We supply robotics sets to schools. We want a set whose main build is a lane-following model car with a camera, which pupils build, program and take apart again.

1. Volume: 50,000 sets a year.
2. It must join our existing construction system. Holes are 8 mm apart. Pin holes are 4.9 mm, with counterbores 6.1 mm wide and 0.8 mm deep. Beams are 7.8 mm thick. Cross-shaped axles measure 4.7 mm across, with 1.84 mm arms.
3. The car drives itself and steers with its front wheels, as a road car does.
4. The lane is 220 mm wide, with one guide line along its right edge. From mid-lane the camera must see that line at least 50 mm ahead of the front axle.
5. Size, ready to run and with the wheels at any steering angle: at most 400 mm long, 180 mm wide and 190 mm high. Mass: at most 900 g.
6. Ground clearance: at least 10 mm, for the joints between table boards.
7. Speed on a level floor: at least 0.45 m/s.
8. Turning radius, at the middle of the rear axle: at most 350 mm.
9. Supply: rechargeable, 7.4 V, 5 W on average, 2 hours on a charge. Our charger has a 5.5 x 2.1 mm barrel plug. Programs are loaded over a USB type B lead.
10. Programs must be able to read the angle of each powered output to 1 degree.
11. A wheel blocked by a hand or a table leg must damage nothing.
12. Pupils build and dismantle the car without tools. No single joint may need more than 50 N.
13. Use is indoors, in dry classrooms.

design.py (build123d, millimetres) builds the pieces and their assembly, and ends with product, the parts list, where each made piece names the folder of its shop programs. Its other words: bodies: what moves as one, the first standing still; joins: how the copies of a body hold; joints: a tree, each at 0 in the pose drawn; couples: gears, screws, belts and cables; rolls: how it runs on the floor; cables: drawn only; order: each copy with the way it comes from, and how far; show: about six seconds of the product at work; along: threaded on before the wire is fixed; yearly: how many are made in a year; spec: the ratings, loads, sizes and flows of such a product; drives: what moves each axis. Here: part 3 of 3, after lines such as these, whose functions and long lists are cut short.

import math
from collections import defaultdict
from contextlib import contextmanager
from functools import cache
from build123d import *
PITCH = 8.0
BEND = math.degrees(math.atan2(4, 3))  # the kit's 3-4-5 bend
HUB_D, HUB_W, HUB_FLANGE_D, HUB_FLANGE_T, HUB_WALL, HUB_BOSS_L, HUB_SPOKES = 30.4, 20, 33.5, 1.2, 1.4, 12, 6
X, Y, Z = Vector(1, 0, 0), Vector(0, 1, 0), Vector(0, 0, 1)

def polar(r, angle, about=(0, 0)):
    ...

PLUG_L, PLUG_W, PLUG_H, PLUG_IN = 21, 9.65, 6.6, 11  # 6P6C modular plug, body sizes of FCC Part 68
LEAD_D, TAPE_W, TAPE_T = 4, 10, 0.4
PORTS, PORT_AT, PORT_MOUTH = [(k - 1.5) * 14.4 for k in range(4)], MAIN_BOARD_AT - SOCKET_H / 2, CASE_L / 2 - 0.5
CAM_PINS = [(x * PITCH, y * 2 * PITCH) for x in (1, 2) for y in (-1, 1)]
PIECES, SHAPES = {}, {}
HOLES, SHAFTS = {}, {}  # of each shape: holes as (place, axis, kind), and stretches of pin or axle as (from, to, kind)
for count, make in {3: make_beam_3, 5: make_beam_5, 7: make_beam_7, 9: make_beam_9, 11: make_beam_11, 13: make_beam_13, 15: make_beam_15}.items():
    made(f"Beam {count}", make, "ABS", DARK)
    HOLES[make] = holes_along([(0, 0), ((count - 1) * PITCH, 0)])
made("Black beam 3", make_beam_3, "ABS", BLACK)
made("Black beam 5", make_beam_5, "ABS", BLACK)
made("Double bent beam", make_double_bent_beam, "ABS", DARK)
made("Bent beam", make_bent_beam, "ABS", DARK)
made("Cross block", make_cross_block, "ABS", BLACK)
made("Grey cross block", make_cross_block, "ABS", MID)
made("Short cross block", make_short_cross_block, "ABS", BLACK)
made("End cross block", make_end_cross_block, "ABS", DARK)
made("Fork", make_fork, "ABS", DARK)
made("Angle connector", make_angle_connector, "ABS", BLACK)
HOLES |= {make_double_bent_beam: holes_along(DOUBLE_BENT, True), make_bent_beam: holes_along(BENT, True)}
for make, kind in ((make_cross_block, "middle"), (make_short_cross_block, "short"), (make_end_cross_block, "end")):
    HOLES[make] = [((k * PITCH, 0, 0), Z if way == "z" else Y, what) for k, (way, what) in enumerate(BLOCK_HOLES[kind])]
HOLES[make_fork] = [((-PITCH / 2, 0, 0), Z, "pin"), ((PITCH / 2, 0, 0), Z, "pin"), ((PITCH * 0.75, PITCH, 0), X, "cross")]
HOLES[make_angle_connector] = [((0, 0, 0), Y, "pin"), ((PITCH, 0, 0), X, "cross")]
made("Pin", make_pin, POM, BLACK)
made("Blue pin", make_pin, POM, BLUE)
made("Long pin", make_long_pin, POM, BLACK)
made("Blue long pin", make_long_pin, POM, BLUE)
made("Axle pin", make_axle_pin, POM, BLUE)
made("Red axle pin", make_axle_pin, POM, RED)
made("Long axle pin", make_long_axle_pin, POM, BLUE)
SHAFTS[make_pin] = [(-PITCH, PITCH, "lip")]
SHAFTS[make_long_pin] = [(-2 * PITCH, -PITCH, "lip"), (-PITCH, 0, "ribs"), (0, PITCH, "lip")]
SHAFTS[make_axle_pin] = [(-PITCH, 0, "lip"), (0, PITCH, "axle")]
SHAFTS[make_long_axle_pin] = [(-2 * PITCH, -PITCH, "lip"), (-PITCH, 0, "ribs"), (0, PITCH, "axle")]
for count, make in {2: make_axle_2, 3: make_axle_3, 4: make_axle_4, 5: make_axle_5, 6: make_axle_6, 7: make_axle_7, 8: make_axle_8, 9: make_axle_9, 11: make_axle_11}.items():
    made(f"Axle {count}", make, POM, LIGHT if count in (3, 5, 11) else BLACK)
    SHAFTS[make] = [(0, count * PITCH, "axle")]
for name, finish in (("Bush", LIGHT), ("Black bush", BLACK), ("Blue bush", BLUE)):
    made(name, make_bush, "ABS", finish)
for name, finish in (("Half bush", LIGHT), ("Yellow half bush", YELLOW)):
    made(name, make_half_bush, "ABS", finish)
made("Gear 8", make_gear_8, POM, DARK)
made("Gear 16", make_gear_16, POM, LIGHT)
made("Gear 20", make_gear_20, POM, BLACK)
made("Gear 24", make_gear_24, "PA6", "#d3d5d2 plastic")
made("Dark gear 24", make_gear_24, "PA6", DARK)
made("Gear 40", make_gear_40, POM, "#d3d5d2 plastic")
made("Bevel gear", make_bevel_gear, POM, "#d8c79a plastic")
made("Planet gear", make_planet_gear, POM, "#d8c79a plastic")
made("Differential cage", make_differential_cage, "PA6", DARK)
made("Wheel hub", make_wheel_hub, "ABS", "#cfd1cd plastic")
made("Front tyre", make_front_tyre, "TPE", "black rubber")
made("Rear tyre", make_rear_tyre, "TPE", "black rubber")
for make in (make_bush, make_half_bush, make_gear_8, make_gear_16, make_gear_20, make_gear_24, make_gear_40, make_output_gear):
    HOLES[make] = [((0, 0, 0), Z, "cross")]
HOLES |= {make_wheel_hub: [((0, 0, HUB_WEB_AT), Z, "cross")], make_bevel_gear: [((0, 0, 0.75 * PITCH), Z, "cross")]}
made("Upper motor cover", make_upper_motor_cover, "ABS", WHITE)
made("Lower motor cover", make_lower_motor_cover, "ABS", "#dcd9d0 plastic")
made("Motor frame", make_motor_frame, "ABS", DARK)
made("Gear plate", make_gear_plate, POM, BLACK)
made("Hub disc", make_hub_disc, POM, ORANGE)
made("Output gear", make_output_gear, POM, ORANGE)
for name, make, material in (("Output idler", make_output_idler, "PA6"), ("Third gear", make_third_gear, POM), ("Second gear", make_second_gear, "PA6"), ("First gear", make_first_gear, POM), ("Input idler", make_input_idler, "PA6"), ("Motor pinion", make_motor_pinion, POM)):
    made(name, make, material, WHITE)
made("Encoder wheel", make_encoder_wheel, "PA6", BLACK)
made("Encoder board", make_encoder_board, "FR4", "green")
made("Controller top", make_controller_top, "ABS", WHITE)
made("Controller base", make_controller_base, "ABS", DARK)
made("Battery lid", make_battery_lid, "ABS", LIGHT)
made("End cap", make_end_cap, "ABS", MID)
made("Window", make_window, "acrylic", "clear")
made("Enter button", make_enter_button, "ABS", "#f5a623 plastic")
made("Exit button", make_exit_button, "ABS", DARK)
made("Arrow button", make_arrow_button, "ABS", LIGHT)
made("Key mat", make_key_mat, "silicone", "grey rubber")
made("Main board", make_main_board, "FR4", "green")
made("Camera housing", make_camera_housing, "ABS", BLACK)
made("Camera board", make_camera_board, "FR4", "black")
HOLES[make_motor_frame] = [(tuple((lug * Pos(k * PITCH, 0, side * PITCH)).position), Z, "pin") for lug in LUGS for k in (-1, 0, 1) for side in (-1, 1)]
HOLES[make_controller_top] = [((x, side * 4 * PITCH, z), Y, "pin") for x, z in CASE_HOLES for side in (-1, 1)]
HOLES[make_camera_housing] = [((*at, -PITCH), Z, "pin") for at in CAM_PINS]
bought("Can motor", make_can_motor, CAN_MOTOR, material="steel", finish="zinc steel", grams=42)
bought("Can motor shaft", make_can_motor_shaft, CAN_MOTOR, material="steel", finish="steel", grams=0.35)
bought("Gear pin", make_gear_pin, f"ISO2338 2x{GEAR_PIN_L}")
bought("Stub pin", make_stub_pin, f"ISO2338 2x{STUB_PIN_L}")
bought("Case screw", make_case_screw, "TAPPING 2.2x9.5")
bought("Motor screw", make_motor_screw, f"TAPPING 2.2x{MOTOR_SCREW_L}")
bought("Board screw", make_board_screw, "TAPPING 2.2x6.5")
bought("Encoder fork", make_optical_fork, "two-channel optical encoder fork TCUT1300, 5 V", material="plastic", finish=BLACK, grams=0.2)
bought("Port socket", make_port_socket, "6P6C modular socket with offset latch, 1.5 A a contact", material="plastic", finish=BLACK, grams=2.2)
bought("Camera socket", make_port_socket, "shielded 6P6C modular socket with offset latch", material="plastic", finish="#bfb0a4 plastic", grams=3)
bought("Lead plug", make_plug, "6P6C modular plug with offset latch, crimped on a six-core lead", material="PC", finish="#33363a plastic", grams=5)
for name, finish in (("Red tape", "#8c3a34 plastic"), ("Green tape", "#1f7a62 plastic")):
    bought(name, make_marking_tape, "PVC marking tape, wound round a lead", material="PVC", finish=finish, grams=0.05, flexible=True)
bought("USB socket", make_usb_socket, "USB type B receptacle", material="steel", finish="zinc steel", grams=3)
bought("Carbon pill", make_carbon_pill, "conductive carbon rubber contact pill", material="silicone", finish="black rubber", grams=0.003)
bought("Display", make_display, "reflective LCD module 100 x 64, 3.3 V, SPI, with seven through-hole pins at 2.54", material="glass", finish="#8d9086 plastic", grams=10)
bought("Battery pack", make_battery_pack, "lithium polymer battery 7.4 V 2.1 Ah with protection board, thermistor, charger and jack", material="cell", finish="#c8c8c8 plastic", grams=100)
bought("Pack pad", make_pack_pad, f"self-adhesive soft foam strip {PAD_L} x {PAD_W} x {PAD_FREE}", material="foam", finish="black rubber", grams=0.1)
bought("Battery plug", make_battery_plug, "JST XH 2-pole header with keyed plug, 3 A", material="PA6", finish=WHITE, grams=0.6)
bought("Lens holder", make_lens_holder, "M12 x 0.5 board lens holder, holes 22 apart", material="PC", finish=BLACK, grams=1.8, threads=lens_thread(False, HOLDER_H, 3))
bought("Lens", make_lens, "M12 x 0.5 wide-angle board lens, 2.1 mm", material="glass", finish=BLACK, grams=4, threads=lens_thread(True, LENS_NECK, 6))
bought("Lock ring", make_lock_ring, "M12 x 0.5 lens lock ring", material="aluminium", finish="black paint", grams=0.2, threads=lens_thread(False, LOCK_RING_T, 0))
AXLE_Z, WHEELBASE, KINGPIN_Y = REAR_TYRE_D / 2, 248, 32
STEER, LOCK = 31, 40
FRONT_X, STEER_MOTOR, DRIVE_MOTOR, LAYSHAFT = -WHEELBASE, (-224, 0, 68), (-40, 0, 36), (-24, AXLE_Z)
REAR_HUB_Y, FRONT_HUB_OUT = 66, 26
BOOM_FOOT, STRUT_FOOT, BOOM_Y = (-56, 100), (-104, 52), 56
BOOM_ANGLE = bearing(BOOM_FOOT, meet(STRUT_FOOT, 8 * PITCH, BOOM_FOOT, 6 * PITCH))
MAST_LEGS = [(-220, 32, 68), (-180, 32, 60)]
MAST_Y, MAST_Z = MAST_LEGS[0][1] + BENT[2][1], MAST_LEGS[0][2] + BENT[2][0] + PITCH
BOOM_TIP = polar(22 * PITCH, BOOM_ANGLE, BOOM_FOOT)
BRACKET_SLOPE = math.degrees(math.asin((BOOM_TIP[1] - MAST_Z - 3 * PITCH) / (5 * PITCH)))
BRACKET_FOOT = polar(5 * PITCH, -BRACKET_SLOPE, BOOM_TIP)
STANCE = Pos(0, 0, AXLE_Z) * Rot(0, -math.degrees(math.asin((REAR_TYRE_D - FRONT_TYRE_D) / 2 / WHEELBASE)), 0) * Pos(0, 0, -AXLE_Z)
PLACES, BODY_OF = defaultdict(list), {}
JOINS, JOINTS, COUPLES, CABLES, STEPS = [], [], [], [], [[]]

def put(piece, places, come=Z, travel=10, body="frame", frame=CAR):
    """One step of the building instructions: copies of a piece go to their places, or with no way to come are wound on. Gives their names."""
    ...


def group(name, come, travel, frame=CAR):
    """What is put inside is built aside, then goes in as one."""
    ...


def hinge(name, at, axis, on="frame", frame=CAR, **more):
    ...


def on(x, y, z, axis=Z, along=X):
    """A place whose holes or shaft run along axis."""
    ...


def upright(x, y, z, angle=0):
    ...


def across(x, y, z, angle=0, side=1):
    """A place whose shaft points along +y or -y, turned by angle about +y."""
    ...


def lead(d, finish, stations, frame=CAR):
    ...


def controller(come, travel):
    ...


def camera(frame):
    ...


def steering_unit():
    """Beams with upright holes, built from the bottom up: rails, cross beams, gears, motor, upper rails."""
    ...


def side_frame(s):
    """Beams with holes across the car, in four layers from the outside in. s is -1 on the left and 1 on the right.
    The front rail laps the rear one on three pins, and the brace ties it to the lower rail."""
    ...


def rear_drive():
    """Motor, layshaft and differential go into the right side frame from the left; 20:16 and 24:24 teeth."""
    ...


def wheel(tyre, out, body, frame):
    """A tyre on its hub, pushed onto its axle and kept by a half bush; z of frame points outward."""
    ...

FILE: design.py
def wheels():
    tyres = []
    for s, hand in HANDS.items():
        rear, body = across(0, 0, AXLE_Z, side=s), HALF_SHAFTS[s]
        if s < 0:
            put("Axle 8", Pos(0, 0, PITCH), Z, 50, body, rear)
        put("Half bush", Pos(0, 0, REAR_HUB_Y - HUB_W / 2 - PITCH / 4), Z, 24, body, rear)
        tyres.append(["rear axle", wheel("Rear tyre", REAR_HUB_Y, body, rear)])

        stub, body = upright(FRONT_X, s * KINGPIN_Y, AXLE_Z, STEER) * on(0, 0, 0, s * Y), f"{hand} front wheel"
        with group(f"{hand} stub axle", Z, 32, stub):
            put("Axle 7", Pos(0, 0, -3 * PITCH), Z, 32, body, stub)
            put("Black bush", Pos(0, 0, PITCH), Z, 30, body, stub)
            put("Half bush", Pos(0, 0, 1.75 * PITCH), Z, 24, body, stub)
        put("Yellow half bush", Pos(0, 0, -0.75 * PITCH), -Z, 21, body, stub)
        tyres.append([body, wheel("Front tyre", FRONT_HUB_OUT, body, stub)])
        hinge(body, (0, 0, FRONT_HUB_OUT), s * Z, f"{hand} kingpin", stub)
    return tyres


def mast():
    """Two bent legs on the right side, joined at the top, prop the camera bracket."""
    lengthwise = lambda x, y, z, turn=0: on(x, y, z, X, Z.rotate(Axis.X, -turn))
    (front, _, _), (rear, _, _) = MAST_LEGS
    shift = BRACKET_FOOT[0] - (rear - PITCH)
    blocks = [x + shift for x in (front + 2 * PITCH, rear)]
    with group("mast", Y, 12):  # from the front leg rearward, each piece onto an axle that is already held
        put("Bent beam", on(*MAST_LEGS[0], -X, Z))
        put("Axle 5", lengthwise(front - PITCH / 2, MAST_Y, MAST_Z - PITCH, BEND), X)
        put("Beam 3", on(front + PITCH, MAST_Y, MAST_Z, X, -Z), X, 34)
        for x in (rear - 3 * PITCH, rear - 2 * PITCH):
            put("Blue bush", lengthwise(x, MAST_Y, MAST_Z - PITCH, BEND), X, 26)
        with group("mast top axle", X, 12):
            put("Axle 5", lengthwise(front + PITCH / 2, MAST_Y, MAST_Z), X)
            put("Short cross block", on(blocks[0], MAST_Y, MAST_Z, X, Y), -X, 24)
        put("Beam 3", on(rear - PITCH, MAST_Y, MAST_Z, X, -Z), X, 18)
        put("Short cross block", on(blocks[1], MAST_Y, MAST_Z, X, Y), X)
        put("Axle pin", lengthwise(rear - PITCH / 2, MAST_Y, MAST_Z - 2 * PITCH, BEND), X)
        put("Bent beam", on(*MAST_LEGS[1], -X, Z), X)
        put("Pin", on(blocks[0], MAST_Y + PITCH, MAST_Z + PITCH / 2))
        put("Blue pin", on(blocks[1], MAST_Y + PITCH, MAST_Z + PITCH / 2))
        put("Black beam 5", on(blocks[0] - PITCH, MAST_Y + PITCH, MAST_Z + PITCH))
        put("Axle pin", on(BRACKET_FOOT[0], MAST_Y + PITCH, MAST_Z + 1.5 * PITCH))
        put("Angle connector", on(BRACKET_FOOT[0], MAST_Y + PITCH, BRACKET_FOOT[1], X, -Z))
    for x, y, z in MAST_LEGS:
        put("Axle 2", lengthwise(x - PITCH, y, z + 2 * PITCH * (x == front)), -X, 17)


def boom():
    """Two beams, overlapped, climb forward from the controller's right side; a strut stands under them. The outer beam goes on with the camera."""
    hole = lambda k: polar(k * PITCH, BOOM_ANGLE, BOOM_FOOT)
    beam_from = lambda a, b, y: on(a[0], y, a[1], Y, Vector(b[0] - a[0], 0, b[1] - a[1]))
    add_in = lambda piece, places, come=Z, travel=20: put(piece, places, come, travel, frame=BRACKET)
    put("Beam 15", beam_from(BOOM_FOOT, BOOM_TIP, BOOM_Y - PITCH), Y)
    put("Pin", [on(x, BOOM_Y - PITCH / 2, z, Y) for x, z in (STRUT_FOOT, hole(6), hole(10), hole(14))], Y)
    put("Beam 9", beam_from(STRUT_FOOT, hole(6), BOOM_Y), Y)
    with group("camera head", Y, 9):
        put("Beam 13", beam_from(hole(10), BOOM_TIP, BOOM_Y), Y)
        with group("camera axle", -Y, 26):
            add_in("Axle 6", on(0, -3.5 * PITCH, 0, Y), -Y)
            add_in("Bush", on(0, -PITCH, 0, Y), -Y, 26)
        add_in("Bush", on(0, PITCH, 0, Y), Y)
        for s, y in BRACKET_ARMS.items():
            add_in("End cross block", on(0, y, 0), s * Y)
        add_in("Bush", on(0, -3 * PITCH, 0, Y), -Y)
        with group("camera", -Z, 20, BRACKET):
            socket = camera(BRACKET)
            add_in("Long pin", [on(*at, -PITCH / 2, -Z) for at in CAM_PINS])
    return socket


def bracket_arms():
    """They tie the camera to the top of the mast."""
    add_in = lambda piece, places, come=Z, travel=20: put(piece, places, come, travel, frame=BRACKET)
    for s, y in BRACKET_ARMS.items():
        with group(f"{HANDS[s]} bracket arm", Z, 20, BRACKET):
            add_in("Beam 5", on(PITCH, y, PITCH))
            add_in("Pin", [on(k * PITCH, y, PITCH / 2) for k in (3, 4)], -Z)
            add_in("End cross block", on(5 * PITCH, y, 0, Z, -X), -Z)
    add_in("Axle 5", on(5 * PITCH, -2.5 * PITCH, 0, Y), -Y, 42)


def plug_in(socket):
    """A lead's plug in its socket. Gives where the lead leaves it, and which way."""
    piece, number = socket.rsplit("-", 1)
    frame = STANCE.inverse() * PLACES[piece][int(number) - 1]
    JOINS.append([put("Lead plug", Location(), X, PLUG_IN + 1, frame=frame), socket, "snap"])
    tail = (frame * Pos(PLUG_L - PLUG_IN, 0, 0)).position
    return tail, (tail - frame.position).normalized()


def pinned_joins():
    """Where a pin or axle passes a hole of its own body: lips snap into counterbores, and ribs and cross axles grip."""
    grip = {("lip", "pin"): "snap", ("ribs", "pin"): "press", ("axle", "cross"): "press"}  # the grip is light, made and undone by hand, and the cross carries the torque
    copies = [(f"{piece}-{k}", SHAPES[piece], place) for piece, places in PLACES.items() for k, place in enumerate(places, 1)]
    spot = lambda place, at: tuple((place * Pos(*at)).position)
    holes = [(copy, spot(place, at), kind) for copy, make, place in copies for at, _, kind in HOLES.get(make, [])]
    joins = []
    for shaft, make, place in copies:
        for start, end, stretch in SHAFTS.get(make, []):
            a, b = spot(place, (0, 0, start)), spot(place, (0, 0, end))
            joins += [[shaft, copy, grip[stretch, kind]] for copy, at, kind in holes if math.dist(a, at) + math.dist(at, b) < end - start + 0.01 and (stretch, kind) in grip and BODY_OF[copy] == BODY_OF[shaft]]
    return joins


HANDS = {-1: "left", 1: "right"}
HALF_SHAFTS = {s: f"{hand} half shaft" for s, hand in HANDS.items()}
STEER_RATIO = 24 / 8
TIE_POSTS = [(-168, -24), (-152, -24)]  # two upright axles through the left rails of the steering unit
BRACKET = on(BOOM_TIP[0], BOOM_Y, BOOM_TIP[1]) * Rot(0, BRACKET_SLOPE, 0)
BRACKET_ARMS = {s: s * 2 * PITCH for s in HANDS}

steering_motor, steering_socket = steering_unit()
with group("right side", Y, 24):
    side_frame(1)
drive_motor, drive_socket = rear_drive()
ports = controller(-Y, 30)
with group("left side", -Y, 30):
    side_frame(-1)
tyres = wheels()
camera_socket = boom()
mast()
bracket_arms()

# Supply: the pack gives 7.4 V and up to 3 A to the main board, through a resettable fuse and a reverse-polarity FET.
#   7.4 V rail: one H-bridge for each of the motor ports A to C, on cores 1 and 2 of its lead, with a 0.65 A resettable fuse in the motor.
#     The bridges work down to 4.5 V. Fixed resistors on the main board make all three chop at 0.25 A (0.08 N m), out of any program's reach:
#     about 1 A in all with both motors stalled. This puts 0.25 N m on a blocked kingpin and 25 MPa on the pinion's teeth.
#     The processor reads each bridge's current; at the start it steers to the rail on either side and takes the middle as straight.
#     There is no emergency stop: on the exit button the co-processor stops the bridges, and can drop the power latch.
#   5 V rail, 0.3 A: each encoder on cores 3 and 4, with its two signals on cores 5 and 6; the camera, with I2C on cores 5 and 6.
#   3.3 V rail, 0.15 A: processor and display. Port B is the drive motor, port C the steering motor, port 4 the camera.
GREEN_MARK, RED_MARKS = ((-103, -7.2, 90.2), (-1, 0, 0.1)), [((-184.5, 32, 120), (0.6, -0.8, 0)), ((-145, -24, 107), (0.7, 0, -0.7))]
ROUTES = [
    (ports[1], drive_socket, [GREEN_MARK, ((-120, -8, 94), (-1, -0.1, 0.4)), ((-134, -15, 107), (-0.5, -0.3, 0.8)), ((-150, -14, 123), (-0.8, 0.5, 0.4)), ((-161, 3, 122), (-0.2, 0.9, -0.5)), ((-156, 15, 108), (0.7, 0.3, -0.7)), ((-136, 12, 95), (0.8, -0.2, -0.5))]),
    (ports[2], steering_socket, [((-105, 14, 84), (-0.5, 0.6, -0.6)), ((-108, 32, 71), (-0.2, 0.9, -0.3)), ((-118, 45, 69), (-0.8, 0.5, 0.2)), ((-131, 47, 74), (-0.8, -0.3, 0.4))]),
    (camera_socket, ports[6], [RED_MARKS[0], ((-175, 5, 122), (0.3, -1, 0)), ((-164, -19, 121), (0.7, -0.6, -0.3)), RED_MARKS[1], ((-121, -24, 82), (0.7, 0, -0.7)), ((-98, -25, 64), (0.8, 0, -0.4)), ((-74, -24, 59.8), (1, 0, 0)), ((-48, -24, 59.8), (1, 0, 0)), ((-14, -22, 60), (1, 0.2, 0)), ((18, 14, 60), (0.8, 0.6, 0)), ((42, PORTS[3], 60), (1, 0, 0)), ((52.4, PORTS[3], 64.3), (1, 0, 1)), ((56.7, PORTS[3], 74.8), (0, 0, 1)), ((52.4, PORTS[3], 85.2), (-1, 0, 1))]),
]
for start, end, stations in ROUTES:
    (a, out), (b, back) = plug_in(start), plug_in(end)
    lead(LEAD_D, "black rubber", [(a, out), *stations, (b, -back)])
for piece, marks in (("Green tape", [GREEN_MARK]), ("Red tape", RED_MARKS)):
    put(piece, [Plane(at, z_dir=heading).location for at, heading in marks], come=None)


def copies(piece):
    shape = shape_of(SHAPES[piece])
    return [place * shape for place in PLACES[piece]]


@cache
def shape_of(make):
    return make()


if __name__ == "__main__":
    assembly = Compound(children=[
        *copies("Beam 3"),  # Beam 3
        *copies("Beam 5"),  # Beam 5
        *copies("Beam 7"),  # Beam 7
        *copies("Beam 9"),  # Beam 9
        *copies("Beam 11"),  # Beam 11
        *copies("Beam 13"),  # Beam 13
        *copies("Beam 15"),  # Beam 15
        *copies("Black beam 3"),  # Black beam 3
        *copies("Black beam 5"),  # Black beam 5
        *copies("Double bent beam"),  # Double bent beam
        *copies("Bent beam"),  # Bent beam
        *copies("Cross block"),  # Cross block
        *copies("Grey cross block"),  # Grey cross block
        *copies("Short cross block"),  # Short cross block
        *copies("End cross block"),  # End cross block
        *copies("Fork"),  # Fork
        *copies("Angle connector"),  # Angle connector
        *copies("Pin"),  # Pin
        *copies("Blue pin"),  # Blue pin
        *copies("Long pin"),  # Long pin
        *copies("Blue long pin"),  # Blue long pin
        *copies("Axle pin"),  # Axle pin
        *copies("Red axle pin"),  # Red axle pin
        *copies("Long axle pin"),  # Long axle pin
        *copies("Axle 2"),  # Axle 2
        *copies("Axle 3"),  # Axle 3
        *copies("Axle 4"),  # Axle 4
        *copies("Axle 5"),  # Axle 5
        *copies("Axle 6"),  # Axle 6
        *copies("Axle 7"),  # Axle 7
        *copies("Axle 8"),  # Axle 8
        *copies("Axle 9"),  # Axle 9
        *copies("Axle 11"),  # Axle 11
        *copies("Bush"),  # Bush
        *copies("Black bush"),  # Black bush
        *copies("Blue bush"),  # Blue bush
        *copies("Half bush"),  # Half bush
        *copies("Yellow half bush"),  # Yellow half bush
        *copies("Gear 8"),  # Gear 8
        *copies("Gear 16"),  # Gear 16
        *copies("Gear 20"),  # Gear 20
        *copies("Gear 24"),  # Gear 24
        *copies("Dark gear 24"),  # Dark gear 24

        *copies("Gear 40"),  # Gear 40
        *copies("Bevel gear"),  # Bevel gear
        *copies("Planet gear"),  # Planet gear
        *copies("Differential cage"),  # Differential cage
        *copies("Wheel hub"),  # Wheel hub
        *copies("Front tyre"),  # Front tyre
        *copies("Rear tyre"),  # Rear tyre
        *copies("Upper motor cover"),  # Upper motor cover
        *copies("Lower motor cover"),  # Lower motor cover
        *copies("Motor frame"),  # Motor frame
        *copies("Gear plate"),  # Gear plate
        *copies("Hub disc"),  # Hub disc
        *copies("Output gear"),  # Output gear
        *copies("Output idler"),  # Output idler
        *copies("Third gear"),  # Third gear
        *copies("Second gear"),  # Second gear
        *copies("First gear"),  # First gear
        *copies("Input idler"),  # Input idler
        *copies("Motor pinion"),  # Motor pinion
        *copies("Encoder wheel"),  # Encoder wheel
        *copies("Encoder board"),  # Encoder board
        *copies("Controller top"),  # Controller top
        *copies("Controller base"),  # Controller base
        *copies("Battery lid"),  # Battery lid
        *copies("End cap"),  # End cap
        *copies("Window"),  # Window
        *copies("Enter button"),  # Enter button
        *copies("Exit button"),  # Exit button
        *copies("Arrow button"),  # Arrow button
        *copies("Key mat"),  # Key mat
        *copies("Main board"),  # Main board
        *copies("Camera housing"),  # Camera housing
        *copies("Camera board"),  # Camera board
        *copies("Can motor"),  # Can motor
        *copies("Can motor shaft"),  # Can motor shaft
        *copies("Gear pin"),  # Gear pin
        *copies("Stub pin"),  # Stub pin
        *copies("Case screw"),  # Case screw
        *copies("Motor screw"),  # Motor screw
        *copies("Board screw"),  # Board screw
        *copies("Encoder fork"),  # Encoder fork
        *copies("Port socket"),  # Port socket
        *copies("Camera socket"),  # Camera socket
        *copies("Lead plug"),  # Lead plug
        *copies("Red tape"),  # Red tape
        *copies("Green tape"),  # Green tape
        *copies("USB socket"),  # USB socket
        *copies("Carbon pill"),  # Carbon pill
        *copies("Display"),  # Display
        *copies("Battery pack"),  # Battery pack
        *copies("Pack pad"),  # Pack pad
        *copies("Battery plug"),  # Battery plug
        *copies("Lens holder"),  # Lens holder
        *copies("Lens"),  # Lens
        *copies("Lock ring"),  # Lock ring
    ])

bodies = {"frame": []} | {joint["moves"]: [copy for copy, body in BODY_OF.items() if body == joint["moves"]] for joint in JOINTS}
MOTOR_RATING = {"rated": 0.08, "peak": 0.08, "speed": 840}  # at the hub, on 7.4 V and the ports' 0.25 A; the speed is that of running free
product = {
    "name": "Lane-following robot car with camera",
    "yearly": 50000,
    "pieces": PIECES,
    "bodies": bodies,
    "joins": JOINS + pinned_joins(),
    "joints": JOINTS,
    "couples": COUPLES,
    "drives": [{"joint": "drive", "by": drive_motor, **MOTOR_RATING}, {"joint": "steering", "by": steering_motor, **MOTOR_RATING}],
    "rolls": {"along": [-1, 0, 0], "wheels": tyres, "driven_by": "rear axle"},  # the rear tyres sit on the half shafts, which the cage carries round
    "cables": CABLES,
    "order": STEPS[0],
    "show": [
        {"move": {"steering": -STEER * STEER_RATIO}, "seconds": 0.8},
        {"move": {"drive": -360}, "seconds": 1.6, "steady": True},
        {"move": {"steering": -(STEER + LOCK) * STEER_RATIO, "drive": -420, "left half shaft": -20}, "seconds": 1.2},
        {"move": {"steering": -STEER * STEER_RATIO, "drive": -720}, "seconds": 1.4},
        {"move": {"steering": 0, "drive": -780, "left half shaft": 0}, "seconds": 1},
    ],
    "spec": {
        "grams": 790,
        "volts": 7.4,
        "watts": 5,
        "run_hours": 2,
        "use": "toy",
    },
}
